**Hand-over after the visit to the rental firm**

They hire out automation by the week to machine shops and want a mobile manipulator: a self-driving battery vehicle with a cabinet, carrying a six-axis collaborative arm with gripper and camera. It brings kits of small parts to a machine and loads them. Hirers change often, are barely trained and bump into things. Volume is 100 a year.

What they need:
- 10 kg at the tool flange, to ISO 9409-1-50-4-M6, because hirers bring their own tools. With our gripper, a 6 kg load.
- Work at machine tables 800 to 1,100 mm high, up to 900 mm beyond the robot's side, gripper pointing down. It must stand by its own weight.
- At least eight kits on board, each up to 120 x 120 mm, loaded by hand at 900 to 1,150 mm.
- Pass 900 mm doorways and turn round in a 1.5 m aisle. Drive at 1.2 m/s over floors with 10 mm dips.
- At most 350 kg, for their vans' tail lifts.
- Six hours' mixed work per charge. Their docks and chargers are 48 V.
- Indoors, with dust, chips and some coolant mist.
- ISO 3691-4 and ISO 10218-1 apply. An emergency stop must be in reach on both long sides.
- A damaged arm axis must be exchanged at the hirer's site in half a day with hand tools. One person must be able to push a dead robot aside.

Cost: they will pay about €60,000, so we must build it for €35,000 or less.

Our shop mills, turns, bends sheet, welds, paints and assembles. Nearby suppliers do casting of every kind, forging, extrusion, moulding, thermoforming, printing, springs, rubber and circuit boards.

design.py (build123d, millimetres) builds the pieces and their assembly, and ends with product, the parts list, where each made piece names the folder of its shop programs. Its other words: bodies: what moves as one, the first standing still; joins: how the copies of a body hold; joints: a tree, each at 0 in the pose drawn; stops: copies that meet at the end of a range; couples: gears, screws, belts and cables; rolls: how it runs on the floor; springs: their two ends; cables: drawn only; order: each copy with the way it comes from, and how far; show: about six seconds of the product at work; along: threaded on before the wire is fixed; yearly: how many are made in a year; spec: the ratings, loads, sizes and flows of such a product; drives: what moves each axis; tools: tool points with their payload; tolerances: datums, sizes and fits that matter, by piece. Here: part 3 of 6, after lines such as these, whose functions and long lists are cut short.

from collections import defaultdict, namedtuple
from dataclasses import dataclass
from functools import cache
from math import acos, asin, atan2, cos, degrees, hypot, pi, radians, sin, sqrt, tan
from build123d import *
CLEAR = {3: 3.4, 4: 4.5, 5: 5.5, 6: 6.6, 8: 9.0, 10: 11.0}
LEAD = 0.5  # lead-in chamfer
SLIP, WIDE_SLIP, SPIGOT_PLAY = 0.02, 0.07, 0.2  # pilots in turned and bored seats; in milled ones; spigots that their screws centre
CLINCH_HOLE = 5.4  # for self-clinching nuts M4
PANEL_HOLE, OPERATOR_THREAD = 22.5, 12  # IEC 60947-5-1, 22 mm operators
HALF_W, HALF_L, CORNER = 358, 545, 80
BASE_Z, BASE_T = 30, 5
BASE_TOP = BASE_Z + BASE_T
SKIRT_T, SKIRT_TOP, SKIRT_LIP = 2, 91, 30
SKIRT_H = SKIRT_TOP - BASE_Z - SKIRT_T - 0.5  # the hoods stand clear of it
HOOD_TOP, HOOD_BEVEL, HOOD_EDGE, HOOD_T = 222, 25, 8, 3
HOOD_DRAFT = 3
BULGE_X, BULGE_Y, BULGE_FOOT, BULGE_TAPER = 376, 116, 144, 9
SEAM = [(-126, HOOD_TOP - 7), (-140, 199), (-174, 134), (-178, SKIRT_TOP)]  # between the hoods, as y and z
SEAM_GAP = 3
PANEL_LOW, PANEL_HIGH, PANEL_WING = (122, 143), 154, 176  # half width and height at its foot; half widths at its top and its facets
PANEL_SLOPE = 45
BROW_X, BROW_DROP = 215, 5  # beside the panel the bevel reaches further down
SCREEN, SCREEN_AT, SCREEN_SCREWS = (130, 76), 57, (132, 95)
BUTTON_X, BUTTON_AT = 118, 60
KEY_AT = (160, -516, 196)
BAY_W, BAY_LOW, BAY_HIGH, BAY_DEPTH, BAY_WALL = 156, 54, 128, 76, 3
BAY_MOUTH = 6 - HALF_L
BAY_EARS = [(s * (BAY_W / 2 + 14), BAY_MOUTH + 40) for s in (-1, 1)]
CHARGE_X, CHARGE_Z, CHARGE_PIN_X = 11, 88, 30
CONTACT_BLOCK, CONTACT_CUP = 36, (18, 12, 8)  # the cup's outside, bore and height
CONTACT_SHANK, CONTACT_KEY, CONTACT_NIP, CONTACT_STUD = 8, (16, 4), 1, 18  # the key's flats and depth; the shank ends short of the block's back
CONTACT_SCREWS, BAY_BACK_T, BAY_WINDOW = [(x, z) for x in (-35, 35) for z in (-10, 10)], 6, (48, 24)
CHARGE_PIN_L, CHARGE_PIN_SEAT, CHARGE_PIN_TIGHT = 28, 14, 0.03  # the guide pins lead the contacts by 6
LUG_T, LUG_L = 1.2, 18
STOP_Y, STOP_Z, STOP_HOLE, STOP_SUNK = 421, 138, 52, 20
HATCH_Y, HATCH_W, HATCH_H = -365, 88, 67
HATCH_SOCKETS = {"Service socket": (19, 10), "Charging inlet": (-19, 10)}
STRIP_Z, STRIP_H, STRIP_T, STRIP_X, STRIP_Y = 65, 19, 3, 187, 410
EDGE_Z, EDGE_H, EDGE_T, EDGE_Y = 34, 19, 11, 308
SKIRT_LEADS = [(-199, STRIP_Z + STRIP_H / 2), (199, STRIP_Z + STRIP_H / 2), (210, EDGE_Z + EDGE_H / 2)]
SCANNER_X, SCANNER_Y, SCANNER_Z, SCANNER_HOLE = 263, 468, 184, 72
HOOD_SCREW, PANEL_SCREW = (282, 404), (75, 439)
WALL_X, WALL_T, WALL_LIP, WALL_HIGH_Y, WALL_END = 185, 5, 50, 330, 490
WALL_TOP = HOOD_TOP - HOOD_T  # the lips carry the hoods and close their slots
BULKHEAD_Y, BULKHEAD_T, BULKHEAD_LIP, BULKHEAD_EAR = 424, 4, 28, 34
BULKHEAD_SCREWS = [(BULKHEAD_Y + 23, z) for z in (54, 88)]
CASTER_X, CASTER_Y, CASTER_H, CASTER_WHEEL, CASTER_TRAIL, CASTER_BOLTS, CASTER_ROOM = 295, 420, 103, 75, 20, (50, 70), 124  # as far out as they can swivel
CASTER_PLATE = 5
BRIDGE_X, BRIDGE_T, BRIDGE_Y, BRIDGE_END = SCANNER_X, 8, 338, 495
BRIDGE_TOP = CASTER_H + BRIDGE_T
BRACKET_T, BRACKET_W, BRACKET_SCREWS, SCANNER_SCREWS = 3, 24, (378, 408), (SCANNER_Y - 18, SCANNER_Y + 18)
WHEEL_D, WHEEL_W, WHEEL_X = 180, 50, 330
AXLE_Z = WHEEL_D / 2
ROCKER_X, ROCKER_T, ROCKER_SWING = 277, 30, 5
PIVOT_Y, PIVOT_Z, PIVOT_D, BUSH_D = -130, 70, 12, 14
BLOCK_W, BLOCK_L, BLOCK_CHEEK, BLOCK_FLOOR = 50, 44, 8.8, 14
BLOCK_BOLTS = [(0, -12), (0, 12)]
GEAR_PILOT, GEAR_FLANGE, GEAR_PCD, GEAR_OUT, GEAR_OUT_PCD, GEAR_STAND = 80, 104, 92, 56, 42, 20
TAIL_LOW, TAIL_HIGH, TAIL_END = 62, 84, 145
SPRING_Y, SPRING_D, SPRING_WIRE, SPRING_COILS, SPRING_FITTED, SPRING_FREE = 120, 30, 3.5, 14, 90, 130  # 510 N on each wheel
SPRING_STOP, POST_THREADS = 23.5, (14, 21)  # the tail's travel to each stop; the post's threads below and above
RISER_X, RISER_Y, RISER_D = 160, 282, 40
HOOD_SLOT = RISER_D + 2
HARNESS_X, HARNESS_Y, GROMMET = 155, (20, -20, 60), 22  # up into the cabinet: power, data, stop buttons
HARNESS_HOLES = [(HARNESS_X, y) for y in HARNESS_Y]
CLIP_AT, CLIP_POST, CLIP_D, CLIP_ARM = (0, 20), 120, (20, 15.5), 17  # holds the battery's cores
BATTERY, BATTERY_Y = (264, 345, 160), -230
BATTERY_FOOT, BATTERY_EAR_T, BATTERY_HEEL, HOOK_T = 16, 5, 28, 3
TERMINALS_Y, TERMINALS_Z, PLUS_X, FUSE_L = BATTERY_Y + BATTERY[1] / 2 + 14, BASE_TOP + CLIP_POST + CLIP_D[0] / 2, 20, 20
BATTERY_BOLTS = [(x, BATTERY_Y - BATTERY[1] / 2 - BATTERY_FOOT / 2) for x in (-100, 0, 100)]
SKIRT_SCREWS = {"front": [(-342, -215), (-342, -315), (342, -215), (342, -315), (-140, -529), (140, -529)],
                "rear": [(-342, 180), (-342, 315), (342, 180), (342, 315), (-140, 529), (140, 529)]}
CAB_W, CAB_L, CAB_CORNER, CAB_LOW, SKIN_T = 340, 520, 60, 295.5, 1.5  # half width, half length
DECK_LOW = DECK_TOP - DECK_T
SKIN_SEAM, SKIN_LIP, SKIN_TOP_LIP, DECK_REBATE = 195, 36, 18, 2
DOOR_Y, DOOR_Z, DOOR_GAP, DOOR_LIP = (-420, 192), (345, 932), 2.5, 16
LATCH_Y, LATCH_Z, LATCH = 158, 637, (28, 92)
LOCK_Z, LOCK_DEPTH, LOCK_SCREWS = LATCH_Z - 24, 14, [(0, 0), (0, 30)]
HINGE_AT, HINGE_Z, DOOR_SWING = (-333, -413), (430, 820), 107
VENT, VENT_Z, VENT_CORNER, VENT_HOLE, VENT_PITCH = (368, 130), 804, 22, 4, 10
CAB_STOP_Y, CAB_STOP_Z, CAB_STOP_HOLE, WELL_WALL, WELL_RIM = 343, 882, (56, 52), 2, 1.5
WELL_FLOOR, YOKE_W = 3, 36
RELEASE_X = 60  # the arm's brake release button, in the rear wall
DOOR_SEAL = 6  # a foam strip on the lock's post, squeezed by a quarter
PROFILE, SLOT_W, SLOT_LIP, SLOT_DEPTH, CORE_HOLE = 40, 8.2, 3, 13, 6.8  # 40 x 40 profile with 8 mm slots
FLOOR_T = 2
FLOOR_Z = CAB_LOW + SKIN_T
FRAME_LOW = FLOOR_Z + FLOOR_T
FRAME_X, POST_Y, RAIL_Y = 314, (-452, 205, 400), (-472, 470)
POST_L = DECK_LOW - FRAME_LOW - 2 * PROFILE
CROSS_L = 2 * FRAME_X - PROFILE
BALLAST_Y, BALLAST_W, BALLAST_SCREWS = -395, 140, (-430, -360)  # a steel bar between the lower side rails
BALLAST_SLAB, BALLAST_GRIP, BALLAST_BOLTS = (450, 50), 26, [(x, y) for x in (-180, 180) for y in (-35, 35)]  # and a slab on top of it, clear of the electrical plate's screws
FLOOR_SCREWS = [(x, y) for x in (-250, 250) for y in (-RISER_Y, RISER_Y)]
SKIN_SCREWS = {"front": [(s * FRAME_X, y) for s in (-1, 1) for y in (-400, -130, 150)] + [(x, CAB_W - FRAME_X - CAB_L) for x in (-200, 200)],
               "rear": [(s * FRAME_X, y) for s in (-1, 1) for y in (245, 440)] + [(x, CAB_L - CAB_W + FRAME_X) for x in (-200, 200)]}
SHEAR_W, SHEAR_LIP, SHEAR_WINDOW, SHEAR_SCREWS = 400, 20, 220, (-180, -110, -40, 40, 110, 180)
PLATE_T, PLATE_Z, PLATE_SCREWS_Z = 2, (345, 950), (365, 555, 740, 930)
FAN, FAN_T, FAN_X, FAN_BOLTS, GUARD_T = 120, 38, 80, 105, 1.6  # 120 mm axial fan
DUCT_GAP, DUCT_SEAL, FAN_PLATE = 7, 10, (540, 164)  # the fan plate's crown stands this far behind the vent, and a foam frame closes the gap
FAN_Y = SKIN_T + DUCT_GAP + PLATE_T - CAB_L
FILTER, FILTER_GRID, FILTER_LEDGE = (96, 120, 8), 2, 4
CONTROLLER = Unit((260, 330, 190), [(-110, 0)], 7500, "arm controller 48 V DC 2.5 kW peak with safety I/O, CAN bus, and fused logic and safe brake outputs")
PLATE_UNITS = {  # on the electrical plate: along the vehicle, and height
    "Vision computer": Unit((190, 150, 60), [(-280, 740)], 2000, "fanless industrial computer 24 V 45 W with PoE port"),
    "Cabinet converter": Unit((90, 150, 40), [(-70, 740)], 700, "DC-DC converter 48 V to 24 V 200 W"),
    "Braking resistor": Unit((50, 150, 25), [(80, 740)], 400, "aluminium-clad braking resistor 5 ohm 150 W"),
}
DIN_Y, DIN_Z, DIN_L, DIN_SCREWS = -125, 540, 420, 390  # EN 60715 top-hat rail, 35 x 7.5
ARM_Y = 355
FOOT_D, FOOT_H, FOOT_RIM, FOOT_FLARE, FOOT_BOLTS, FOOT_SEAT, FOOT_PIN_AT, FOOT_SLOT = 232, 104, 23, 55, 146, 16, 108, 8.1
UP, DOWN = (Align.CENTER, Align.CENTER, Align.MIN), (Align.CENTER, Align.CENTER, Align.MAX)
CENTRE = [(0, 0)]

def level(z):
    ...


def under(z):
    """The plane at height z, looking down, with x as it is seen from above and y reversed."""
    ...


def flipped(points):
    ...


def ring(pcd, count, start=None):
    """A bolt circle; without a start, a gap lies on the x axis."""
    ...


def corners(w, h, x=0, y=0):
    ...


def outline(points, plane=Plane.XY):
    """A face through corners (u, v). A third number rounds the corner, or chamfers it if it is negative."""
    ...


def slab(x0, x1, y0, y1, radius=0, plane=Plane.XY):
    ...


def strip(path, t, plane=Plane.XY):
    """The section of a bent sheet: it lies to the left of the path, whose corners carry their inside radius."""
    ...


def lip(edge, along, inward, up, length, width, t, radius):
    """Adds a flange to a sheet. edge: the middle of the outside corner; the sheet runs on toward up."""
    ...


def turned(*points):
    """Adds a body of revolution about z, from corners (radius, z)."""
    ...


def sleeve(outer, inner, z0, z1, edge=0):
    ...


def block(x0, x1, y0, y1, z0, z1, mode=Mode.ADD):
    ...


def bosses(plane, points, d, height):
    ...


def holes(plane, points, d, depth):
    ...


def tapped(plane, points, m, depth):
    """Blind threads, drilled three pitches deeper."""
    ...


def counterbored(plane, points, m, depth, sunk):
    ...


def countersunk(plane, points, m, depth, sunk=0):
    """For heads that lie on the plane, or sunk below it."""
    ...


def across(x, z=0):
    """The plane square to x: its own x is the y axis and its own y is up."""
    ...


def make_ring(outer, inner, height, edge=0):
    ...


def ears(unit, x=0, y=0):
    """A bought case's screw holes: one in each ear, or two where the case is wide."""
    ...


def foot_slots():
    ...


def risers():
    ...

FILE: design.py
def make_cable_clip():
    """Stands on z = 0, round a cable along y."""
    outer, inner = CLIP_D
    with BuildPart() as part:
        block(-CLIP_ARM - 5, 0, -6, 6, 0, 2)
        bosses(Plane.XZ.offset(-6), [(0, outer / 2)], outer, 12)
        holes(Plane.XZ.offset(6), [(0, outer / 2)], inner, 12)
        holes(level(2), [(-CLIP_ARM, 0)], CLEAR[4], 2)
    return part.part


def make_bulkhead():
    """Screwed between the side walls, so that the battery can leave."""
    half, top, t, low, high = WALL_X - WALL_T, WALL_TOP, BULKHEAD_T, BASE_TOP + 2, BRIDGE_TOP + 6
    face, side = Plane.XZ.offset(-BULKHEAD_Y), [(half - 2 * t, low), (half - 2 * t, high), (half - 5 * t, high), (100, top - 20), (100, top - 2 * t)]
    with BuildPart() as part:
        extrude(outline(side + [(-x, z) for x, z in side[::-1]], face), t, dir=(0, 1, 0))
        for s in (-1, 1):
            lip((s * half, BULKHEAD_Y, (low + high) / 2), (0, 0, 1), (0, 1, 0), (-s, 0, 0), high - low, BULKHEAD_EAR, t, t)
        holes(across(half), BULKHEAD_SCREWS, CLEAR[5] + 1, 2 * half)
        lip((0, BULKHEAD_Y, top), (1, 0, 0), (0, 1, 0), (0, 0, -1), 200, BULKHEAD_LIP, t, t)
        holes(face, [(-130, 90), (130, 90), (0, 160)], 44, t)
        holes(level(top), [(s * PANEL_SCREW[0], PANEL_SCREW[1]) for s in (-1, 1)], 4, t)
    return part.part


def make_caster_bridge():
    """x = 0 is its middle; it has the holes for either side."""
    half, top = BRIDGE_X - WALL_X, level(BRIDGE_TOP)
    with BuildPart() as part:
        extrude(strip([(BRIDGE_END, BRIDGE_TOP), (BRIDGE_Y, BRIDGE_TOP, 1.5 * BRIDGE_T), (BRIDGE_Y, BASE_TOP)], BRIDGE_T, across(0)), half, both=True)
        holes(top, [at for s in (-1, 1) for at in corners(*CASTER_BOLTS, s * (CASTER_X - BRIDGE_X), CASTER_Y)], 8, BRIDGE_T)
        holes(top, [(s * (HOOD_SCREW[0] - BRIDGE_X), HOOD_SCREW[1]) for s in (-1, 1)] + [(0, y) for y in BRACKET_SCREWS], 4, BRIDGE_T)
    return part.part


def make_caster_plate():
    with BuildPart() as part:
        extrude(slab(-35, 35, -45, 45, 8, level(CASTER_H - CASTER_PLATE)), CASTER_PLATE, dir=(0, 0, 1))
        turned((0, 80), (10, 80), (10, 84), (6, 84), (6, 90), (28, 90), (28, CASTER_H - CASTER_PLATE), (0, CASTER_H - CASTER_PLATE))
        holes(level(CASTER_H), corners(*CASTER_BOLTS), CLEAR[8], CASTER_PLATE)
    return part.part


def make_caster_fork():
    axle = CASTER_WHEEL / 2
    with BuildPart() as part:
        sleeve(56, 12.1, 84.05, 89.95)
        for s in (-1, 1):
            extrude(outline([(-20, 85), (20, 85), (CASTER_TRAIL + 12, axle - 14, 9), (CASTER_TRAIL - 12, axle - 8, 9)], across(s * 15)), 3, dir=(s, 0, 0))
        bosses(across(-18), [(CASTER_TRAIL, axle)], 10, 36)
    return part.part


def make_caster_wheel():
    with BuildPart() as part:
        r = CASTER_WHEEL / 2
        turned((5.05, -14.9), (10, -14.9), (10, -10), (r - 10, -10), (r - 10, -14), (r, -14, 5), (r, 14, 5), (r - 10, 14), (r - 10, 10), (10, 10), (10, 14.9), (5.05, 14.9))
    return part.part


def make_pivot_block():
    """Stands on z = 0."""
    pivot, inner = PIVOT_Z - BASE_TOP, BLOCK_W / 2 - BLOCK_CHEEK
    with BuildPart() as part:
        block(-BLOCK_W / 2, BLOCK_W / 2, -BLOCK_L / 2, BLOCK_L / 2, 0, pivot + 14)
        block(-inner, inner, -BLOCK_L, BLOCK_L, BLOCK_FLOOR, pivot + 14, Mode.SUBTRACT)
        holes(across(BLOCK_W / 2), [(0, pivot)], PIVOT_D, BLOCK_W)
        holes(level(BLOCK_FLOOR), BLOCK_BOLTS, 8, BLOCK_FLOOR)
    return part.part


def make_pivot_screw():
    """ISO 7379 shoulder screw; its head bears on z = 0."""
    with BuildPart() as part:
        r = PIVOT_D / 2 - 0.02
        turned((0, -BLOCK_W - 16), (5, -BLOCK_W - 16, -0.8), (5, 0.2 - BLOCK_W), (r, 0.2 - BLOCK_W), (r, 0), (9, 0), (9, 9, -1), (0, 9))
        with BuildSketch(level(9)):
            RegularPolygon(3, 6, major_radius=False)
        extrude(amount=-5, mode=Mode.SUBTRACT)
    return part.part


def make_rocker():
    """x runs along the vehicle from the axle, y is up from it."""
    pivot, low, high, face = (PIVOT_Y, PIVOT_Z - AXLE_Z), TAIL_LOW - AXLE_Z, TAIL_HIGH - AXLE_Z, level(ROCKER_T / 2)
    with BuildPart() as part:
        extrude(outline([(pivot[0] - 17, pivot[1] - 17, 15), (-75, pivot[1] - 17, 20), (-36, -54, 25), (36, -54, 25), (72, low, 20), (TAIL_END, low, 3), (TAIL_END, high, 3), (88, high, 12),
                         (42, 54, 30), (-42, 54, 30), (-85, pivot[1] + 24, 20), (pivot[0] - 17, pivot[1] + 17, 15)]), ROCKER_T / 2, both=True)
        holes(face, CENTRE, GEAR_PILOT, ROCKER_T)
        holes(face, ring(GEAR_PCD, 6, 0), 5, ROCKER_T)
        holes(face, [pivot], BUSH_D, ROCKER_T)
        with BuildSketch(Plane.XZ.offset(-high)):
            with Locations((SPRING_Y, 0)):
                SlotOverall(20, 15)
        extrude(amount=high - low, mode=Mode.SUBTRACT)
    return part.part


def make_spring_post():
    """Its collar stops the rocker on the way down."""
    collar, top = TAIL_LOW - SPRING_STOP - BASE_TOP, TAIL_HIGH + SPRING_STOP - BASE_TOP
    with BuildPart() as part:
        turned((0, 0), (14.5, 0, -LEAD), (14.5, collar, -LEAD), (7, collar), (7, top, -LEAD), (0, top))
        tapped(under(0), CENTRE, 8, POST_THREADS[0])
        tapped(level(top), CENTRE, 8, POST_THREADS[1])
    return part.part


def make_rocker_spring():
    return make_ring(SPRING_D, SPRING_D - 2 * SPRING_WIRE, SPRING_FITTED)


def make_spring_cap():
    """Seats and guides the spring; its lower end stops the rocker on the way up."""
    seat = SPRING_FITTED - SPRING_STOP
    with BuildPart() as part:
        turned((CLEAR[8] / 2, 0), (10, 0, -LEAD), (10, seat), (17, seat, -LEAD), (17, seat + 5, -LEAD), (CLEAR[8] / 2, seat + 5))
    return part.part


def make_gearmotor():
    """z = 0 is the flange's seat; the motor lies below."""
    with BuildPart() as part:
        r = GEAR_OUT / 2 + 0.05
        turned((0, -88), (38, -88), (38, -32), (GEAR_PILOT / 2 - SLIP, -32, -LEAD), (GEAR_PILOT / 2 - SLIP, 0), (GEAR_FLANGE / 2, 0), (GEAR_FLANGE / 2, 6), (38, 6), (38, 16), (r, 16), (r, 4),
               (r + 4, 4), (r + 4, -4.1), (0, -4.1))
        extrude(slab(-30, 30, -30, 30, -7, level(-88)), 135, dir=(0, 0, -1))
        block(-10, 10, 30, 34, -215, -180)
        holes(level(6), ring(GEAR_PCD, 6, 0), CLEAR[5], 6)
    return part.part


def make_gearmotor_output():
    with BuildPart() as part:
        r = GEAR_OUT / 2
        turned((0, -4.05), (r + 4, -4.05), (r + 4, 3.95), (r, 3.95), (r, GEAR_STAND), (14, GEAR_STAND), (14, GEAR_STAND + 5, -LEAD), (0, GEAR_STAND + 5))
        holes(level(GEAR_STAND), ring(GEAR_OUT_PCD, 6), 6, 12)
    return part.part


def make_drive_wheel():
    """z = 0 is the face that seats on the gearmotor."""
    r, z0 = WHEEL_D / 2, WHEEL_X - WHEEL_W / 2 - ROCKER_X - ROCKER_T / 2 - GEAR_STAND
    with BuildPart() as part:
        turned((14.02, 0), (r - 22, 0), (r - 22, z0), (r, z0, 6), (r, z0 + WHEEL_W, 6), (r - 22, z0 + WHEEL_W), (r - 24, 10), (14.02, 10))
        holes(level(10), ring(GEAR_OUT_PCD, 6), CLEAR[6], 10)
    return part.part


PLUS_TERMINAL = Plane((PLUS_X, TERMINALS_Y - BATTERY_Y, TERMINALS_Z - BASE_TOP), x_dir=(1, 0, 0), z_dir=(0, 1, 0))


def make_battery():
    w, l, h = BATTERY
    with BuildPart() as part:
        extrude(slab(-w / 2, w / 2, -l / 2, l / 2, 8), h, dir=(0, 0, 1))
        block(-40, 40, l / 2, l / 2 + 14, h - 40, h - 14)
        for s in (-1, 1):
            block(-50, 50, s * 120 - 14, s * 120 + 14, h - 16, h, Mode.SUBTRACT)
        block(8 - w / 2, w / 2 - 8, -l / 2 - BATTERY_FOOT, -l / 2, 0, BATTERY_EAR_T)
        block(8 - w / 2, w / 2 - 8, l / 2, l / 2 + BATTERY_FOOT, 0, BATTERY_HEEL)
        holes(level(BATTERY_EAR_T), [(x, y - BATTERY_Y) for x, y in BATTERY_BOLTS], CLEAR[5], BATTERY_EAR_T)
        holes(PLUS_TERMINAL, CENTRE, 6, 13)
    return part.part


def make_battery_fuse():
    """Screwed onto the battery's plus terminal, z = 0; the core leaves from its other end."""
    with BuildPart() as part:
        extrude(slab(-PLUS_X, 9, -10, 10, 2), FUSE_L, dir=(0, 0, 1))
        counterbored(level(FUSE_L), CENTRE, 6, FUSE_L, 10)
    return part.part


def make_battery_hook():
    """The battery's heel slides under it."""
    t, back, roof = HOOK_T, BATTERY_Y + BATTERY[1] / 2 + BATTERY_FOOT + 4, BASE_TOP + BATTERY_HEEL + 0.5
    with BuildPart() as part:
        extrude(strip([(back - BATTERY_FOOT - 1, roof), (back, roof, t), (back, BASE_TOP, t), (back + 24, BASE_TOP)], t, across(0)), 60, both=True)
    return part.part


def make_riser():
    return make_ring(RISER_D, CLEAR[10], FLOOR_Z - WALL_TOP, LEAD)


def make_scanner_bracket():
    """x = 0 is the bridge's middle."""
    t, web = BRACKET_T, SCANNER_Y - 40
    with BuildPart() as part:
        extrude(strip([(BRACKET_SCREWS[0] - 10, BRIDGE_TOP), (web, BRIDGE_TOP, t), (web, SCANNER_Z - t, t), (SCANNER_SCREWS[1] + 10, SCANNER_Z - t)], t, across(0)), BRACKET_W / 2, both=True)
        holes(level(BRIDGE_TOP + t), [(0, y) for y in BRACKET_SCREWS], CLEAR[4], t)
        holes(level(SCANNER_Z), [(0, y) for y in SCANNER_SCREWS], CLEAR[4], t)
    return part.part


def make_scanner():
    """The base of a 360 degree lidar."""
    with BuildPart() as part:
        extrude(slab(-32.5, 32.5, -32.5, 32.5, 8), 32, dir=(0, 0, 1))
        bosses(level(32), CENTRE, 60, 8)
        holes(under(0), [(0, y - SCANNER_Y) for y in SCANNER_SCREWS], 4, 8)
    return part.part


def make_scanner_window():
    with BuildPart() as part:
        turned((0, 40), (27, 40), (25, 71, 15), (9, 71), (9, 72), (0, 72))
    return part.part


def make_charging_bay():
    """The contacts' studs stand free in a window of its back wall."""
    w, t, back = BAY_W / 2, BAY_WALL, BAY_MOUTH + BAY_DEPTH
    wall, (u, v) = Plane.XZ.offset(-back), (size / 2 for size in BAY_WINDOW)
    with BuildPart() as part:
        block(-w - t, w + t, BAY_MOUTH, back + BAY_BACK_T, BASE_TOP, BAY_HIGH + t)
        block(-w - 22, w + 22, BAY_EARS[0][1] - 10, back + BAY_BACK_T, BASE_TOP, BASE_TOP + 5)
        block(-w, w, BAY_MOUTH, back, BAY_LOW, BAY_HIGH, Mode.SUBTRACT)
        block(-w, w, BAY_MOUTH, back, BASE_TOP, BAY_LOW - t, Mode.SUBTRACT)
        holes(level(BASE_TOP + 5), BAY_EARS, CLEAR[4], 5)
        holes(wall, [(x, CHARGE_Z + z) for x, z in CONTACT_SCREWS], CLEAR[5] + 0.3, BAY_BACK_T)
        extrude(slab(-u, u, CHARGE_Z - v, CHARGE_Z + v, 4, wall), BAY_BACK_T, dir=(0, 1, 0), mode=Mode.SUBTRACT)
    return part.part


def make_contact_block():
    """Insulates and keys the charging contacts, and carries two guide pins for the dock's plug; z = 0 is the bay's back wall."""
    front, (flats, depth) = level(CONTACT_BLOCK), CONTACT_KEY
    with BuildPart() as part:
        extrude(slab(-44, 44, -18, 18, 8), CONTACT_BLOCK, dir=(0, 0, 1))
        with BuildSketch(front):
            with Locations(*ring(2 * CHARGE_X, 2, 0)):
                SlotCenterToCenter(7, flats + 0.1, rotation=90)
        extrude(amount=-depth, mode=Mode.SUBTRACT)
        holes(front, ring(2 * CHARGE_X, 2, 0), CONTACT_SHANK + 0.2, CONTACT_BLOCK)
        holes(front, ring(2 * CHARGE_PIN_X, 2, 0), 8 - CHARGE_PIN_TIGHT, CHARGE_PIN_SEAT)
        tapped(under(0), CONTACT_SCREWS, 5, 12)
    return part.part


def contact_blank():
    outer, shank, seat, top = CONTACT_CUP[0] / 2, CONTACT_SHANK / 2, CONTACT_BLOCK - CONTACT_KEY[1], CONTACT_BLOCK + CONTACT_CUP[2]
    with BuildPart() as part:
        turned((0, -CONTACT_STUD), (3, -CONTACT_STUD, -0.6), (3, CONTACT_NIP), (shank, CONTACT_NIP, -0.3), (shank, seat), (outer, seat, -0.3), (outer, top, -LEAD), (0, top))
        holes(level(top), CENTRE, CONTACT_CUP[1], CONTACT_CUP[2] / 2)
    return part.part


def make_charging_contact():
    """A nut on its M6 stud draws its head into the block, where two flats keep it from turning."""
    with BuildPart() as part:
        add(contact_blank())
        for s in (-1, 1):
            block(s * CONTACT_KEY[0] / 2, s * CONTACT_CUP[0], -CONTACT_CUP[0], CONTACT_CUP[0], 0, CONTACT_BLOCK + 0.5, Mode.SUBTRACT)
    return part.part


def make_ring_lug():
    """Its barrel lies along x."""
    with BuildPart() as part:
        bosses(level(0), CENTRE, 11, LUG_T)
        block(0, LUG_L - 8, -2.5, 2.5, 0, LUG_T)
        bosses(across(LUG_L - 10, 3), CENTRE, 6, 10)
        holes(level(LUG_T), CENTRE, 6.4, LUG_T)
    return part.part


def plan(end, sides, inset=0):
    """The vehicle's outline round the front (-1) or the rear (1), from y = sides, counter-clockwise; with the inside radius of a skirt."""
    w, l, r = HALF_W - inset, HALF_L - inset, CORNER - SKIRT_T
    return [(end * w, sides), (end * w, end * l, r), (-end * w, end * l, r), (-end * w, sides)]


def skirt_lips(end):
    reach = sorted(abs(y) for _, y in SKIRT_SCREWS["front" if end < 0 else "rear"][:2])
    for s in (-1, 1):
        lip((s * HALF_W, end * sum(reach) / 2, BASE_Z - SKIRT_T), (0, 1, 0), (-s, 0, 0), (0, 0, 1), reach[1] - reach[0] + 30, SKIRT_LIP, SKIRT_T, SKIRT_T)
    lip((0, end * HALF_L, BASE_Z - SKIRT_T), (1, 0, 0), (0, -end, 0), (0, 0, 1), 340, SKIRT_LIP, SKIRT_T, SKIRT_T)
    holes(level(BASE_Z), SKIRT_SCREWS["front" if end < 0 else "rear"], CLEAR[5], SKIRT_T)
    face = Plane((0, end * HALF_L, 0), x_dir=(-end, 0, 0), z_dir=(0, end, 0))
    holes(face, [(-x, z) for x, z in SKIRT_LEADS], 6, SKIRT_T)


def make_front_skirt():
    with BuildPart() as part:
        extrude(strip(plan(-1, SEAM[-1][0] - SEAM_GAP / 2), SKIRT_T, level(BASE_Z + SKIRT_T)), SKIRT_H, dir=(0, 0, 1))
        skirt_lips(-1)
        block(-BAY_W / 2, BAY_W / 2, -HALF_L - 1, -HALF_L + 5, BAY_LOW, SKIRT_TOP, Mode.SUBTRACT)
    return part.part


def make_rear_skirt():
    start, *round_the_rear, _ = plan(1, SEAM[-1][0] + SEAM_GAP / 2)
    side = [start, (HALF_W, -BULGE_FOOT, SKIRT_T), (BULGE_X, -BULGE_Y, SKIRT_T), (BULGE_X, BULGE_Y, SKIRT_T), (HALF_W, BULGE_FOOT, SKIRT_T)]
    with BuildPart() as part:
        extrude(strip(side + round_the_rear + [(-p[0], *p[1:]) for p in side[::-1]], SKIRT_T, level(BASE_Z + SKIRT_T)), SKIRT_H, dir=(0, 0, 1))
        skirt_lips(1)
    return part.part


def make_light_strip(hand):
    """Round a rear corner."""
    path = [(HALF_W + STRIP_T, STRIP_Y), (HALF_W + STRIP_T, HALF_L + STRIP_T, CORNER), (STRIP_X, HALF_L + STRIP_T)]
    with BuildPart() as part:
        extrude(strip(path if hand > 0 else [(-p[0], *p[1:]) for p in path[::-1]], STRIP_T, level(STRIP_Z)), STRIP_H, dir=(0, 0, 1))
    return part.part


def make_safety_edge():
    w, l = HALF_W + EDGE_T, HALF_L + EDGE_T
    with BuildPart() as part:
        extrude(strip([(w, EDGE_Y), (w, l, CORNER), (-w, l, CORNER), (-w, EDGE_Y)], EDGE_T, level(EDGE_Z)), EDGE_H, dir=(0, 0, 1))
        fillet([e for e in part.edges().filter_by(Plane.XY) if e.length > 20 and (abs(e.center().X) > w - 1 or e.center().Y > l - 1 or e.geom_type == GeomType.CIRCLE and e.radius > CORNER + 1)], 5)
    return part.part


# The hoods lean in by their draft from the top of the skirts.
def lean(z):
    return (z - SKIRT_TOP) * tan(radians(HOOD_DRAFT))


FLANK = Plane((-HALF_W, 0, SKIRT_TOP), x_dir=(0, -1, 0), z_dir=(-cos(radians(HOOD_DRAFT)), 0, sin(radians(HOOD_DRAFT))))

PANEL = Plane((0, lean(PANEL_LOW[1]) - HALF_L, PANEL_LOW[1]), x_dir=(1, 0, 0), z_dir=(0, -sin(radians(PANEL_SLOPE)), cos(radians(PANEL_SLOPE))))
ANTENNA_AT = Pos(0, HALF_L, SKIRT_TOP) * Rot(HOOD_DRAFT - 90, 0, 0) * Pos(0, -70, -HOOD_T)  # inside the rear hood
STOP_AT, HATCH_AT = (-STOP_Y, STOP_Z - SKIRT_TOP), (-HATCH_Y, HATCH_H / 2)


def facet(side):
    """The plane of the facet beside the front panel, with its origin at the key switch."""
    foot = PANEL.from_local_coords((side * PANEL_LOW[0], 0))
    top = PANEL.from_local_coords((side * PANEL_HIGH, (HOOD_TOP - PANEL_LOW[1]) / sin(radians(PANEL_SLOPE))))
    wing = Vector(side * PANEL_WING, lean(HOOD_TOP - HOOD_BEVEL) - HALF_L, HOOD_TOP - HOOD_BEVEL)
    normal, key = (wing - foot).cross(top - foot).normalized() * side, Vector(side * KEY_AT[0], *KEY_AT[1:])
    return Plane(key - normal * (key - foot).dot(normal), x_dir=(top - foot).normalized(), z_dir=normal)


@cache
def hood_core():
    """Both hoods as one solid with sharp edges, set back by the radius of their edges."""
    inset, low = HOOD_EDGE, SKIRT_TOP - 20
    top, bevel = HOOD_TOP - inset, HOOD_BEVEL + lean(HOOD_TOP - HOOD_BEVEL)

    def section(z, step):
        return slab(step - HALF_W, HALF_W - step, step - HALF_L, HALF_L - step, CORNER - step, level(z))

    def bulge(z):
        x, y, foot = BULGE_X - inset - lean(z), BULGE_Y - 0.3 * inset - (z - SKIRT_TOP) * tan(radians(BULGE_TAPER)), 2 * (BULGE_FOOT - BULGE_Y)
        back = x - 2 * (BULGE_X - HALF_W)
        half = [(back, -y - foot), (x, -y), (x, y), (back, y + foot)]
        return outline(half + [(-u, -v) for u, v in half], level(z))

    with BuildPart() as recess:
        with Locations(PANEL.offset(-inset)):
            Box(600, 400, 120, align=UP)
        for side in (-1, 1):
            split(bisect_by=facet(side).offset(-inset), keep=Keep.TOP)
    with BuildPart() as roof:
        step = bevel + inset * tan(radians(22.5))
        loft([section(low, step - (top - low)), section(top, step)], ruled=True)
    with BuildPart() as part:
        loft([section(low, inset + lean(low)), section(HOOD_TOP + 1, inset + lean(HOOD_TOP + 1))], ruled=True)
        loft([bulge(low), bulge(HOOD_TOP + 1)], ruled=True)
        add(roof.part, mode=Mode.INTERSECT)
        add(recess.part, mode=Mode.SUBTRACT)
        edge, run = step - HALF_L, 2 * HOOD_BEVEL
        extrude(outline([(edge + 1, top + 1), (edge - run, top + 1), (edge - run, top - run - 2 * BROW_DROP), (edge + 1, top)], across(0)), BROW_X, both=True, mode=Mode.SUBTRACT)
    return part.part


def hood_body(inset, low=SKIRT_TOP):
    """The outside, or with inset the inside."""
    return split(offset(hood_core(), HOOD_EDGE - inset, mode=Mode.PRIVATE), level(low), Keep.TOP, mode=Mode.PRIVATE)


def hood_side(end):
    """All that lies before (-1) or behind (1) the seam between the hoods."""
    line = [(SEAM[0][0], HOOD_TOP + 20, 0), *[(y, z, 6) for y, z in SEAM], (SEAM[-1][0], 0, 0)]
    return outline([(y + end * SEAM_GAP / 2, z, r) for y, z, r in line] + [(end * 2 * HALF_L, 0), (end * 2 * HALF_L, HOOD_TOP + 20)], across(0))


def hood_screws(end):
    return [(s * x, end * y) for x, y in (HOOD_SCREW, PANEL_SCREW) for s in (-1, 1)]


def hood_slots(end):
    """From each riser to the seam: a hood lifts over its scanner and slides out from under the cabinet."""
    return [((s * RISER_X, end * RISER_Y), (s * RISER_X, SEAM[0][0])) for s in (-1, 1)]


def scanner_opening(end):
    x, y, half = end * SCANNER_X, end * SCANNER_Y, SCANNER_HOLE / 2
    return slab(x - half, x + half, y - half, y + half, 10, level(HOOD_TOP))


def hood(end):
    add(hood_body(0))
    add(hood_body(HOOD_T, SKIRT_TOP - 5), mode=Mode.SUBTRACT)
    extrude(hood_side(end), 2 * HALF_W, both=True, mode=Mode.INTERSECT)
    with BuildSketch(level(HOOD_TOP), mode=Mode.PRIVATE) as slots:
        for (x, start), (_, stop) in hood_slots(end):
            with Locations((x, (start + stop) / 2)):
                SlotCenterToCenter(abs(start - stop), HOOD_SLOT, rotation=90)
    extrude(slots.sketch, -HOOD_T, mode=Mode.SUBTRACT)
    extrude(scanner_opening(end), HOOD_T, dir=(0, 0, -1), mode=Mode.SUBTRACT)
    extrude(stop_opening(end), 4 * HOOD_T, both=True, mode=Mode.SUBTRACT)
    countersunk(level(HOOD_TOP), hood_screws(end), 4, HOOD_T)


def screen_openings():
    """The screen's window from above and from the front, so that its upper and lower edges flare."""
    w, h, middle = SCREEN[0] / 2, SCREEN[1] / 2 * sin(radians(PANEL_SLOPE)), PANEL.from_local_coords((0, SCREEN_AT, -HOOD_T))
    return [slab(-w, w, -h, h, 3, Plane(middle, x_dir=(1, 0, 0), z_dir=way)) for way in ((0, 0, 1), (0, -1, 0))]


def bay_opening():
    return slab(-BAY_W / 2, BAY_W / 2, SKIRT_TOP - 10, BAY_HIGH, 3, Plane.XZ.offset(HALF_L))


def hatch_opening():
    return slab(HATCH_Y - HATCH_W / 2, HATCH_Y + HATCH_W / 2, SKIRT_TOP - 10, SKIRT_TOP + HATCH_H, 3, across(-HALF_W))


def stop_opening(end):
    """In the rear hood's left flank."""
    with BuildSketch(across(-end * HALF_W), mode=Mode.PRIVATE) as sketch:
        with Locations((end * STOP_Y, STOP_Z)):
            Circle(STOP_HOLE / 2)
    return sketch.sketch


def operator_seats():
    """The front's buttons and key switches."""
    return [PANEL.shift_origin(PANEL.from_local_coords((s * BUTTON_X, BUTTON_AT))) for s in (-1, 1)] + [facet(s) for s in (-1, 1)]


def make_front_hood():
    with BuildPart() as part:
        hood(-1)
        for opening in screen_openings():
            extrude(opening, SCREEN[1] / 2, both=True, mode=Mode.SUBTRACT)
        for opening in (bay_opening(), hatch_opening()):
            extrude(opening, 4 * HOOD_T, both=True, mode=Mode.SUBTRACT)
        holes([seat.offset(1) for seat in operator_seats()], CENTRE, PANEL_HOLE, HOOD_T + 2)
        countersunk(PANEL, corners(*SCREEN_SCREWS, 0, SCREEN_AT), 3, HOOD_T)
    return part.part


def make_rear_hood():
    with BuildPart() as part:
        hood(1)
    return part.part


def make_screen():
    """5.7 inch touch panel; z = 0 is the hood's outside."""
    with BuildPart() as part:
        extrude(slab(-72, 72, -51, 51, 4, level(-HOOD_T)), 10, dir=(0, 0, -1))
        extrude(slab(0.6 - SCREEN[0] / 2, SCREEN[0] / 2 - 0.6, 0.6 - SCREEN[1] / 2, SCREEN[1] / 2 - 0.6, 4, level(-HOOD_T)), HOOD_T - 0.5, dir=(0, 0, 1))
        holes(level(-HOOD_T), corners(*SCREEN_SCREWS), 3, 7)
    return part.part


def make_antenna():
    with BuildPart() as part:
        extrude(slab(-40, 40, -15, 15, 6), 6, dir=(0, 0, -1))
    return part.part


def make_stop_cup():
    """Sinks the vehicle's stop button into the flank; z = 0 is the hood's inside."""
    r, floor = STOP_HOLE / 2 - 0.5, HOOD_T - STOP_SUNK
    with BuildPart() as part:
        turned((PANEL_HOLE / 2, floor - 3), (r - 3, floor - 3), (r + 1, -8), (r + 6, -2), (r + 6, 0), (r, 0), (r, HOOD_T), (r - 1.5, HOOD_T), (r - 5, floor), (PANEL_HOLE / 2, floor))
    return part.part


HATCH_MAGNETS = [(s * (HATCH_W / 2 - 14), -HATCH_H / 2 + 12) for s in (-1, 1)]


def make_service_pocket():
    """Bonded behind the hatch; z = 0 is the hood's inside."""
    with BuildPart() as part:
        extrude(slab(-HATCH_W / 2 - 8, HATCH_W / 2 + 8, 1 - HATCH_H / 2, HATCH_H / 2 + 8, 4), 8, dir=(0, 0, -1))
        extrude(slab(1 - HATCH_W / 2, HATCH_W / 2 - 1, 3 - HATCH_H / 2, HATCH_H / 2 - 1, 3, level(0)), 5, dir=(0, 0, -1), mode=Mode.SUBTRACT)
        bosses(level(-5), HATCH_MAGNETS, 14, 5 + HOOD_T - SKIN_T)
        holes(level(HOOD_T - SKIN_T), HATCH_MAGNETS, 8.3, 3)
        holes(level(-5), HATCH_SOCKETS.values(), PANEL_HOLE, 3)
    return part.part


def make_hatch():
    w, h = HATCH_W / 2 - 1.2, HATCH_H / 2 - 1.2
    with BuildPart() as part:
        extrude(outline([(-w, -h, 2), (w, -h, 2), (w, h, 2), (-w, h, 2), (-w, 21), (9 - w, 21, 3), (9 - w, -21, 3), (-w, -21)]), SKIN_T, dir=(0, 0, 1))
    return part.part


# ================================================================ cabinet (drawn in place)
def profile_section():
    h, m = PROFILE / 2, SLOT_W / 2
    slot = outline([(-m, h), (-m, h - SLOT_LIP), (-10.5, h - SLOT_LIP), (-10.5, h - 7.5), (-5, h - SLOT_DEPTH), (5, h - SLOT_DEPTH), (10.5, h - 7.5), (10.5, h - SLOT_LIP), (m, h - SLOT_LIP), (m, h)])
    with BuildSketch() as sketch:
        RectangleRounded(PROFILE, PROFILE, 2)
        with PolarLocations(0, 4):
            add(slot, mode=Mode.SUBTRACT)
        with GridLocations(30.4, 30.4, 2, 2):
            Rectangle(5, 5, mode=Mode.SUBTRACT)
        Circle(CORE_HOLE / 2, mode=Mode.SUBTRACT)
    return sketch.sketch


END_THREAD = 24


def make_post():
    with BuildPart() as part:
        extrude(profile_section(), POST_L, dir=(0, 0, 1))
        holes([level(POST_L), under(0)], CENTRE, 8, END_THREAD)
    return part.part


def rail_threads():
    """A cross rail's threads for the side rails, the arm's foot, the floor and a shear panel: face, places, size and depth."""
    half = PROFILE / 2
    return [*[(Plane((s * CROSS_L / 2, 0, 0), z_dir=(s, 0, 0)), CENTRE, 8, END_THREAD) for s in (-1, 1)], (level(half), ring(FOOT_BOLTS, 2, 0), 8, END_THREAD),
            (under(-half), [(x, 0) for x, y in FLOOR_SCREWS if y > 0], 5, 10), (Plane.XZ.offset(half), [(x, 0) for x in SHEAR_SCREWS], 6, 13)]


def make_cross_rail():
    """Solid bar: it bears the full preload of the risers' bolts, and those of the arm's foot screw into it."""
    with BuildPart() as part:
        Box(CROSS_L, PROFILE, PROFILE)
        holes(level(PROFILE / 2), ring(2 * RISER_X, 2, 0), CLEAR[10], PROFILE)
        for row in rail_threads():
            tapped(*row)
    return part.part


def foot_bolts():
    return corners(FOOT_BOLTS, FOOT_BOLTS, 0, ARM_Y)


CROSS_Y = (-RISER_Y, RISER_Y, ARM_Y + FOOT_BOLTS / 2)  # the last two carry the arm
RAIL_SINK = SLOT_DEPTH + 0.5


def make_side_rail(hand):
    """Along z, which is the cabinet's y; screws into the posts come from +y, those into the cross rails and the ballast from +x or, in the other hand, -x."""
    with BuildPart() as part:
        extrude(profile_section().moved(Pos(0, 0, RAIL_Y[0])), RAIL_Y[1] - RAIL_Y[0], dir=(0, 0, 1))
        counterbored(Plane.ZX.offset(PROFILE / 2), [(y, 0) for y in POST_Y], 8, PROFILE, RAIL_SINK)
        counterbored(Plane((hand * PROFILE / 2, 0, 0), x_dir=(0, 0, 1), z_dir=(hand, 0, 0)), [(y, 0) for y in (*CROSS_Y, *BALLAST_SCREWS)], 8, PROFILE, RAIL_SINK)
    return part.part


def make_ballast_bar():
    """Screwed between the lower side rails, whose free front ends spring apart to let it in."""
    with BuildPart() as part:
        Box(CROSS_L, BALLAST_W, PROFILE)
        tapped([Plane((s * CROSS_L / 2, 0, 0), x_dir=(0, 1, 0), z_dir=(s, 0, 0)) for s in (-1, 1)], [(y - BALLAST_Y, 0) for y in BALLAST_SCREWS], 8, END_THREAD)
        tapped(level(PROFILE / 2), BALLAST_BOLTS, 8, END_THREAD)
    return part.part


def make_ballast_slab():
    """Lies on the ballast bar, z = 0."""
    length, t = BALLAST_SLAB
    with BuildPart() as part:
        block(-length / 2, length / 2, -BALLAST_W / 2, BALLAST_W / 2, 0, t)
        counterbored(level(t), BALLAST_BOLTS, 8, t, t - BALLAST_GRIP)
    return part.part


RAIL_LOW, RAIL_HIGH = FRAME_LOW + PROFILE / 2, DECK_LOW - PROFILE / 2


def make_shear_panel():
    """Braces an upper cross rail to the lower one, over a pair of risers; y = 0 is the rails' front. Air and cables pass its windows."""
    t, w, low, high, face = SKIN_T, SHEAR_W / 2, RAIL_LOW - 15, RAIL_HIGH + 15, Plane.XZ.offset(SKIN_T)
    with BuildPart() as part:
        extrude(strip([(w, -SHEAR_LIP), (w, 0, t), (-w, 0, t), (-w, -SHEAR_LIP)], t, level(low)), high - low, dir=(0, 0, 1))
        holes(face, [(0, (low + high) / 2 + s * 150) for s in (-1, 1)], SHEAR_WINDOW, t)
        holes(face, [(x, z) for x in SHEAR_SCREWS for z in (RAIL_LOW, RAIL_HIGH)], 7.5, t)
    return part.part


SKIN_NUTS, CONTROLLER_NUTS = SKIN_SCREWS["front"] + SKIN_SCREWS["rear"], ears(CONTROLLER, *CONTROLLER.at[0])


def make_floor():
    inset, top = 2 * SKIN_T, level(FRAME_LOW)
    with BuildPart() as part:
        with BuildSketch(level(FLOOR_Z)):
            RectangleRounded(2 * (CAB_W - inset), 2 * (CAB_L - inset), CAB_CORNER - inset)
            with Locations((0, 400)), GridLocations(24, 0, 16, 1):
                SlotOverall(110, 8, rotation=90, mode=Mode.SUBTRACT)  # air outlet
        extrude(amount=FLOOR_T)
        holes(top, risers(), CLEAR[10], FLOOR_T)
        holes(top, HARNESS_HOLES, GROMMET, FLOOR_T)
        holes(top, FLOOR_SCREWS, CLEAR[5], FLOOR_T)
        holes(top, SKIN_NUTS + CONTROLLER_NUTS, CLINCH_HOLE, FLOOR_T)
    return part.part


def vent_points():
    columns, rows = VENT[0] // VENT_PITCH + 1, VENT[1] // VENT_PITCH + 1
    grid = [((i - (columns - 1) / 2) * VENT_PITCH, (k - (rows - 1) / 2) * VENT_PITCH) for i in range(columns) for k in range(rows)]
    return [(x, VENT_Z + z) for x, z in grid if Vector(max(abs(x) - VENT[0] / 2 + VENT_CORNER, 0), max(abs(z) - VENT[1] / 2 + VENT_CORNER, 0)).length <= VENT_CORNER]


def skin(end):
    """Its lower lips are screwed to the floor; its upper ones slide on the side rails, free in the deck's rebate."""
    t, r, seam, straight, top = SKIN_T, CAB_CORNER - SKIN_T, SKIN_SEAM + end * 0.5, CAB_L - CAB_CORNER - 10, DECK_LOW + SKIN_T
    path, half = [(end * CAB_W, seam), (end * CAB_W, end * CAB_L, r), (-end * CAB_W, end * CAB_L, r), (-end * CAB_W, seam)], CAB_W - CAB_CORNER - 10
    extrude(strip(path, t, level(CAB_LOW + 2 * t)), top - 0.5 - CAB_LOW - 2 * t, dir=(0, 0, 1))
    block(-CAB_W, CAB_W, seam, end * (straight + 2 * t), top - 2 * t, top, Mode.SUBTRACT)
    block(-half - 2 * t, half + 2 * t, seam, end * CAB_L, top - 2 * t, top, Mode.SUBTRACT)
    for z, up, width in ((CAB_LOW, 1, SKIN_LIP), (top, -1, SKIN_TOP_LIP)):
        for s in (-1, 1):
            lip((s * CAB_W, (seam + end * straight) / 2, z), (0, 1, 0), (-s, 0, 0), (0, 0, up), abs(end * straight - seam), width, t, t)
        lip((0, end * CAB_L, z), (1, 0, 0), (0, -end, 0), (0, 0, up), 2 * half, width, t, t)
    holes(level(FLOOR_Z), SKIN_SCREWS["front" if end < 0 else "rear"], CLEAR[5], t)
    (w, h), y = (v / 2 for v in CAB_STOP_HOLE), end * CAB_STOP_Y
    extrude(slab(y - w, y + w, CAB_STOP_Z - h, CAB_STOP_Z + h, 2, across(-end * CAB_W)), 2, both=True, mode=Mode.SUBTRACT)


def make_front_skin():
    with BuildPart() as part:
        skin(-1)
        block(-CAB_W - 1, -CAB_W + 2, DOOR_Y[0] - DOOR_GAP, SKIN_SEAM, DOOR_Z[0] - DOOR_GAP, DOOR_Z[1] + DOOR_GAP, Mode.SUBTRACT)
        holes(Plane.XZ.offset(CAB_L), vent_points(), VENT_HOLE, SKIN_T)
    return part.part


RELEASE = Plane((RELEASE_X, CAB_L, CAB_STOP_Z), z_dir=(0, 1, 0))


def make_rear_skin():
    with BuildPart() as part:
        skin(1)
        holes(RELEASE, CENTRE, PANEL_HOLE, SKIN_T)
    return part.part


def make_stop_well():
    """Sinks the cabinet's stop button. It goes in from outside, and comes out with its button before the skin slides off; z = 0 is the skin's inside."""
    w, h = (v / 2 for v in CAB_STOP_HOLE)
    floor, play = SKIN_T - STOP_SUNK, 0.2
    with BuildPart() as part:
        extrude(slab(play - w, w - play, play - h, h - play, 2, level(SKIN_T)), STOP_SUNK + WELL_FLOOR, dir=(0, 0, -1))
        extrude(slab(-w - WELL_RIM, w + WELL_RIM, -h - WELL_RIM, h + WELL_RIM, 3, level(SKIN_T)), WELL_RIM, dir=(0, 0, 1))
        extrude(slab(WELL_WALL - w, w - WELL_WALL, WELL_WALL - h, h - WELL_WALL, 2, level(floor)), 2 * STOP_SUNK, dir=(0, 0, 1), mode=Mode.SUBTRACT)
        holes(level(floor), CENTRE, PANEL_HOLE, WELL_FLOOR)
    return part.part


def make_well_yoke():
    """The button's nut presses its legs against the skin's inside, and so clamps the well."""
    t, leg, back = SKIN_T, CAB_STOP_HOLE[1] / 2 + 2, SKIN_T - STOP_SUNK - WELL_FLOOR
    with BuildPart() as part:
        extrude(strip([(leg, 0), (leg, back, t), (-leg, back, t), (-leg, 0)], t, Plane.YZ), YOKE_W / 2, both=True)
        holes(level(back), CENTRE, PANEL_HOLE, t)
    return part.part


def make_door():
    t, (y0, y1), (z0, z1) = SKIN_T, DOOR_Y, DOOR_Z
    with BuildPart() as part:
        block(-CAB_W, t - CAB_W, y0, y1, z0 + 2 * t, z1 - 2 * t)
        for z, way in ((z0, 1), (z1, -1)):
            lip((-CAB_W, (y0 + y1) / 2, z), (0, 1, 0), (1, 0, 0), (0, 0, way), y1 - y0 - 24, DOOR_LIP, t, t)
        extrude(slab(LATCH_Y - 11.5, LATCH_Y + 11.5, LATCH_Z - 42.5, LATCH_Z + 42.5, 3, across(-CAB_W)), 2, both=True, mode=Mode.SUBTRACT)
    return part.part


def make_door_seal():
    """Stops the door, and keeps the lock's tongue against the lip of the post's slot."""
    x, y = -FRAME_X - PROFILE / 2, POST_Y[1] - PROFILE / 2 + 1
    with BuildPart() as part:
        block(x - DOOR_SEAL, x, y, y + DOOR_SEAL, DOOR_Z[0] + 5, DOOR_Z[1] - 5)
    return part.part


def make_hinge_post_leaf():
    """Concealed hinge: the origin is on its pin, x and y as in the cabinet."""
    post, slot = POST_Y[0] + PROFILE / 2 - HINGE_AT[1], -FRAME_X - HINGE_AT[0]
    with BuildPart() as part:
        block(slot - 8, slot + 8, post, post + 4, -26, 40)
        extrude(outline([(0, -3), (slot - 3, -3), (slot - 3, post), (slot + 3, post), (slot + 3, 3, 3), (0, 3)]), 14, dir=(0, 0, 1))
        bosses(level(0), CENTRE, 9, 14)
        turned((0, 14), (2.5, 14), (2.5, 28.2), (4, 28.2), (4, 30), (0, 30))
        holes(Plane.XZ.offset(-post), [(slot, -14), (slot, 28)], CLEAR[5], 4)
    return part.part


def make_hinge_door_leaf():
    door = SKIN_T - CAB_W - HINGE_AT[0]
    with BuildPart() as part:
        block(door, door + 3, 0, 36, 14.05, 28.05)
        bosses(level(14.05), CENTRE, 9, 14)
        holes(level(30), CENTRE, 5.1, 20)
    return part.part


BARREL_AT = [(0, LOCK_Z - LATCH_Z)]
TONGUE_Z, TONGUE_T = FRAME_X - CAB_W + SLOT_W / 2 - SLIP, 7.8  # it bears on the outer lip of the post's slot


def make_door_lock():
    """Flush swing-handle lock; z = 0 is the door's outside, y is up."""
    w, h = (v / 2 for v in LATCH)
    with BuildPart() as part:
        extrude(slab(-w, w, -h, h, 9), 3, dir=(0, 0, 1))
        extrude(slab(-11.3, 11.3, -42.3, 42.3, 3), LOCK_DEPTH, dir=(0, 0, -1))
        with BuildSketch(level(3)):
            with Locations((0, 12)):
                RectangleRounded(18, 50, 3)
                RectangleRounded(16, 48, 2, mode=Mode.SUBTRACT)
        extrude(amount=-2, mode=Mode.SUBTRACT)
        holes(level(3), BARREL_AT, 12.1, LOCK_DEPTH + 3)
        holes(level(3), BARREL_AT, 16.1, 3.05)
        holes(under(-LOCK_DEPTH), flipped(LOCK_SCREWS), 4, 9)
    return part.part


def make_lock_cup():
    with BuildPart() as part:
        extrude(slab(-13, 13, -44, 44, 3, level(-SKIN_T)), LOCK_DEPTH + 2 - SKIN_T, dir=(0, 0, -1))
        extrude(slab(-11.6, 11.6, -42.6, 42.6, 2), LOCK_DEPTH, dir=(0, 0, -1), mode=Mode.SUBTRACT)
        holes(level(0), BARREL_AT, 17, LOCK_DEPTH + 2)
        holes(level(0), LOCK_SCREWS, CLEAR[4], LOCK_DEPTH + 2)
    return part.part


def make_lock_barrel():
    with BuildPart() as part:
        turned((0, TONGUE_Z), (8, TONGUE_Z), (8, -LOCK_DEPTH - 0.05), (6, -LOCK_DEPTH - 0.05), (6, 0), (8, 0), (8, 3), (0, 3))
        block(-4, 4, -4, 4, TONGUE_Z - 3, TONGUE_Z)
        block(-0.8, 0.8, -4, 4, 0, 3, Mode.SUBTRACT)
        holes(under(TONGUE_Z - 3), CENTRE, 4, 10)
    return part.part


def make_lock_tongue():
    """Its blade is half as thick as the slot is wide, and the ramps on its edges draw the door onto the seal."""
    with BuildPart() as part:
        bosses(under(TONGUE_Z), CENTRE, 18, TONGUE_T)
        extrude(outline([(-8, -4), (8, -4), (8, -2.5), (2, 0), (-2, 0), (-8, -2.5)], across(0, TONGUE_Z)), 34, dir=(-1, 0, 0))
        block(-4.05, 4.05, -4.05, 4.05, TONGUE_Z - 3.2, TONGUE_Z, Mode.SUBTRACT)
        holes(level(TONGUE_Z), CENTRE, CLEAR[4], TONGUE_T)
    return part.part


def plate_nuts():
    return [p for u in PLATE_UNITS.values() for at in u.at for p in ears(u, *at)] + [(DIN_Y + s * DIN_SCREWS / 2, DIN_Z) for s in (-1, 1)]


def plate_screws():
    return [(y, z) for y in POST_Y[:2] for z in PLATE_SCREWS_Z]


def make_electrical_plate():
    """Braces the frame lengthwise. x is the cabinet's y, and y its height; a stop button reaches through its window."""
    with BuildPart() as part:
        extrude(slab(POST_Y[0] - 15, POST_Y[1] + 15, *PLATE_Z, 5), PLATE_T, dir=(0, 0, 1))
        holes(level(PLATE_T), plate_screws(), CLEAR[5], PLATE_T)
        holes(level(PLATE_T), plate_nuts(), CLINCH_HOLE, PLATE_T)
        extrude(slab(-CAB_STOP_Y - 38, 38 - CAB_STOP_Y, CAB_STOP_Z - 36, CAB_STOP_Z + 36, 5), PLATE_T, dir=(0, 0, 1), mode=Mode.SUBTRACT)
    return part.part


def fan_plate_screws():
    return corners(2 * FRAME_X, 90, 0, VENT_Z)


INTAKE = Plane((0, FAN_Y, VENT_Z), x_dir=(-1, 0, 0), z_dir=(0, 1, 0))  # the inside of the fan plate's crown; y is up
FANS = [(s * FAN_X, 0) for s in (-1, 1)]


def fan_screws():
    return [p for at in FANS for p in corners(FAN_BOLTS, FAN_BOLTS, *at)]


def make_fan_plate():
    """Its ears are screwed to the front posts, and its crown reaches forward to the vent. Fans and filters sit on its inside, in reach from the door."""
    t, (w, h), posts = PLATE_T, (v / 2 for v in FAN_PLATE), POST_Y[0] - PROFILE / 2
    half = [(FRAME_X + 12, posts), (w, posts, t), (w, FAN_Y, t)]
    with BuildPart() as part:
        extrude(strip(half + [(-p[0], *p[1:]) for p in half[::-1]], t, level(VENT_Z - h)), 2 * h, dir=(0, 0, 1))
        with BuildSketch(INTAKE):
            with Locations(*FANS):
                RectangleRounded(FILTER[0] - 2 * FILTER_LEDGE, FAN - 5 * FILTER_LEDGE, 6)
        extrude(amount=-t, mode=Mode.SUBTRACT)
        holes(Plane.XZ.offset(t - posts), fan_plate_screws(), CLEAR[5], t)
        holes(INTAKE, fan_screws(), CLINCH_HOLE, t)
    return part.part


def make_duct_seal():
    """Runs round the vent, so that the fans draw only outside air; drawn as the skin squeezes it, by three tenths. z = 0 is the fan plate."""
    with BuildPart() as part:
        with BuildSketch():
            RectangleRounded(VENT[0] + 4 + 2 * DUCT_SEAL, VENT[1] + 8 + 2 * DUCT_SEAL, 2 * DUCT_SEAL)
            RectangleRounded(VENT[0] + 4, VENT[1] + 8, DUCT_SEAL, mode=Mode.SUBTRACT)
        extrude(amount=DUCT_GAP + 0.4)
    return part.part


FILTER_FLOOR = 6 - FAN / 2


def make_filter_frame():
    """Lies between plate and fan. The mat draws out upward, and a grid keeps it from the blades."""
    (w, _, t), half = FILTER, FAN / 2
    with BuildPart() as part:
        extrude(slab(-half, half, -half, half, 6), t + FILTER_GRID, dir=(0, 0, 1))
        block(-w / 2, w / 2, FILTER_FLOOR, half, 0, t, Mode.SUBTRACT)
        with Locations((0, 0, t)), GridLocations(30, 34, 3, 3):
            Box(28, 32, FILTER_GRID, align=UP, mode=Mode.SUBTRACT)
        holes(level(t + FILTER_GRID), corners(FAN_BOLTS, FAN_BOLTS), CLEAR[4] + 0.3, t + FILTER_GRID)
    return part.part


def make_filter_mat():
    w, h, t = FILTER
    with BuildPart() as part:
        block(-w / 2, w / 2, FILTER_FLOOR, FILTER_FLOOR + h, 0, t)
    return part.part


def make_fan_guard():
    with BuildPart() as part:
        with BuildSketch():
            for radius in range(56, 0, -7):
                Circle(radius + GUARD_T / 2)
                Circle(radius - GUARD_T / 2, mode=Mode.SUBTRACT)
            for angle in (45, 135):
                Rectangle(sqrt(2) * FAN_BOLTS, 2 * GUARD_T, rotation=angle)
            with Locations(*corners(FAN_BOLTS, FAN_BOLTS)):
                Circle(4)
                Circle(CLEAR[4] / 2, mode=Mode.SUBTRACT)
        extrude(amount=GUARD_T)
    return part.part


def make_fan():
    with BuildPart() as part:
        with BuildSketch():
            RectangleRounded(FAN, FAN, 6)
            Circle(FAN / 2 - 2, mode=Mode.SUBTRACT)
        extrude(amount=FAN_T)
        bosses(level(0), CENTRE, 46, FAN_T - 4)
        with PolarLocations(0, 2):
            Box(FAN - 2, 4, 3, align=UP)
            Box(4, FAN - 2, 3, align=UP)
        with Locations((0, 0, FAN_T / 2)), PolarLocations(37, 7):
            Box(34, 24, 1.5, rotation=(40, 0, 0))
        holes(level(FAN_T), corners(FAN_BOLTS, FAN_BOLTS), CLEAR[4], FAN_T)
    return part.part


def make_din_rail():
    with BuildPart() as part:
        extrude(outline([(-17.5, 7.5), (-17.5, 6.5), (-13.5, 6.5), (-13.5, 0), (13.5, 0), (13.5, 6.5), (17.5, 6.5), (17.5, 7.5), (12.5, 7.5), (12.5, 1), (-12.5, 1), (-12.5, 7.5)], across(0)),
                DIN_L / 2, both=True)
        holes(level(1), ring(DIN_SCREWS, 2, 0), CLEAR[4], 1)
    return part.part


def make_din_unit(unit):
    """Two sprung catches snap behind the rail's edges."""
    w, l, h = (v / 2 for v in unit.size)
    half = [(16, 7.5), (16, 24), (17.5, 24), (17.5, 6.5), (16.9, 6.5), (17.9, 3.5), (19, 3.5), (19, 24), (21, 24), (21, 4), (l, 4), (l, 1.3 * h), (0.55 * l, 1.3 * h), (0.55 * l, 2 * h)]
    with BuildPart() as part:
        extrude(outline(half + [(-y, z) for y, z in half[::-1]], across(0)), w, both=True)
    return part.part


def foot_pins():
    return [(x, ARM_Y + y) for x, y in foot_slots()]
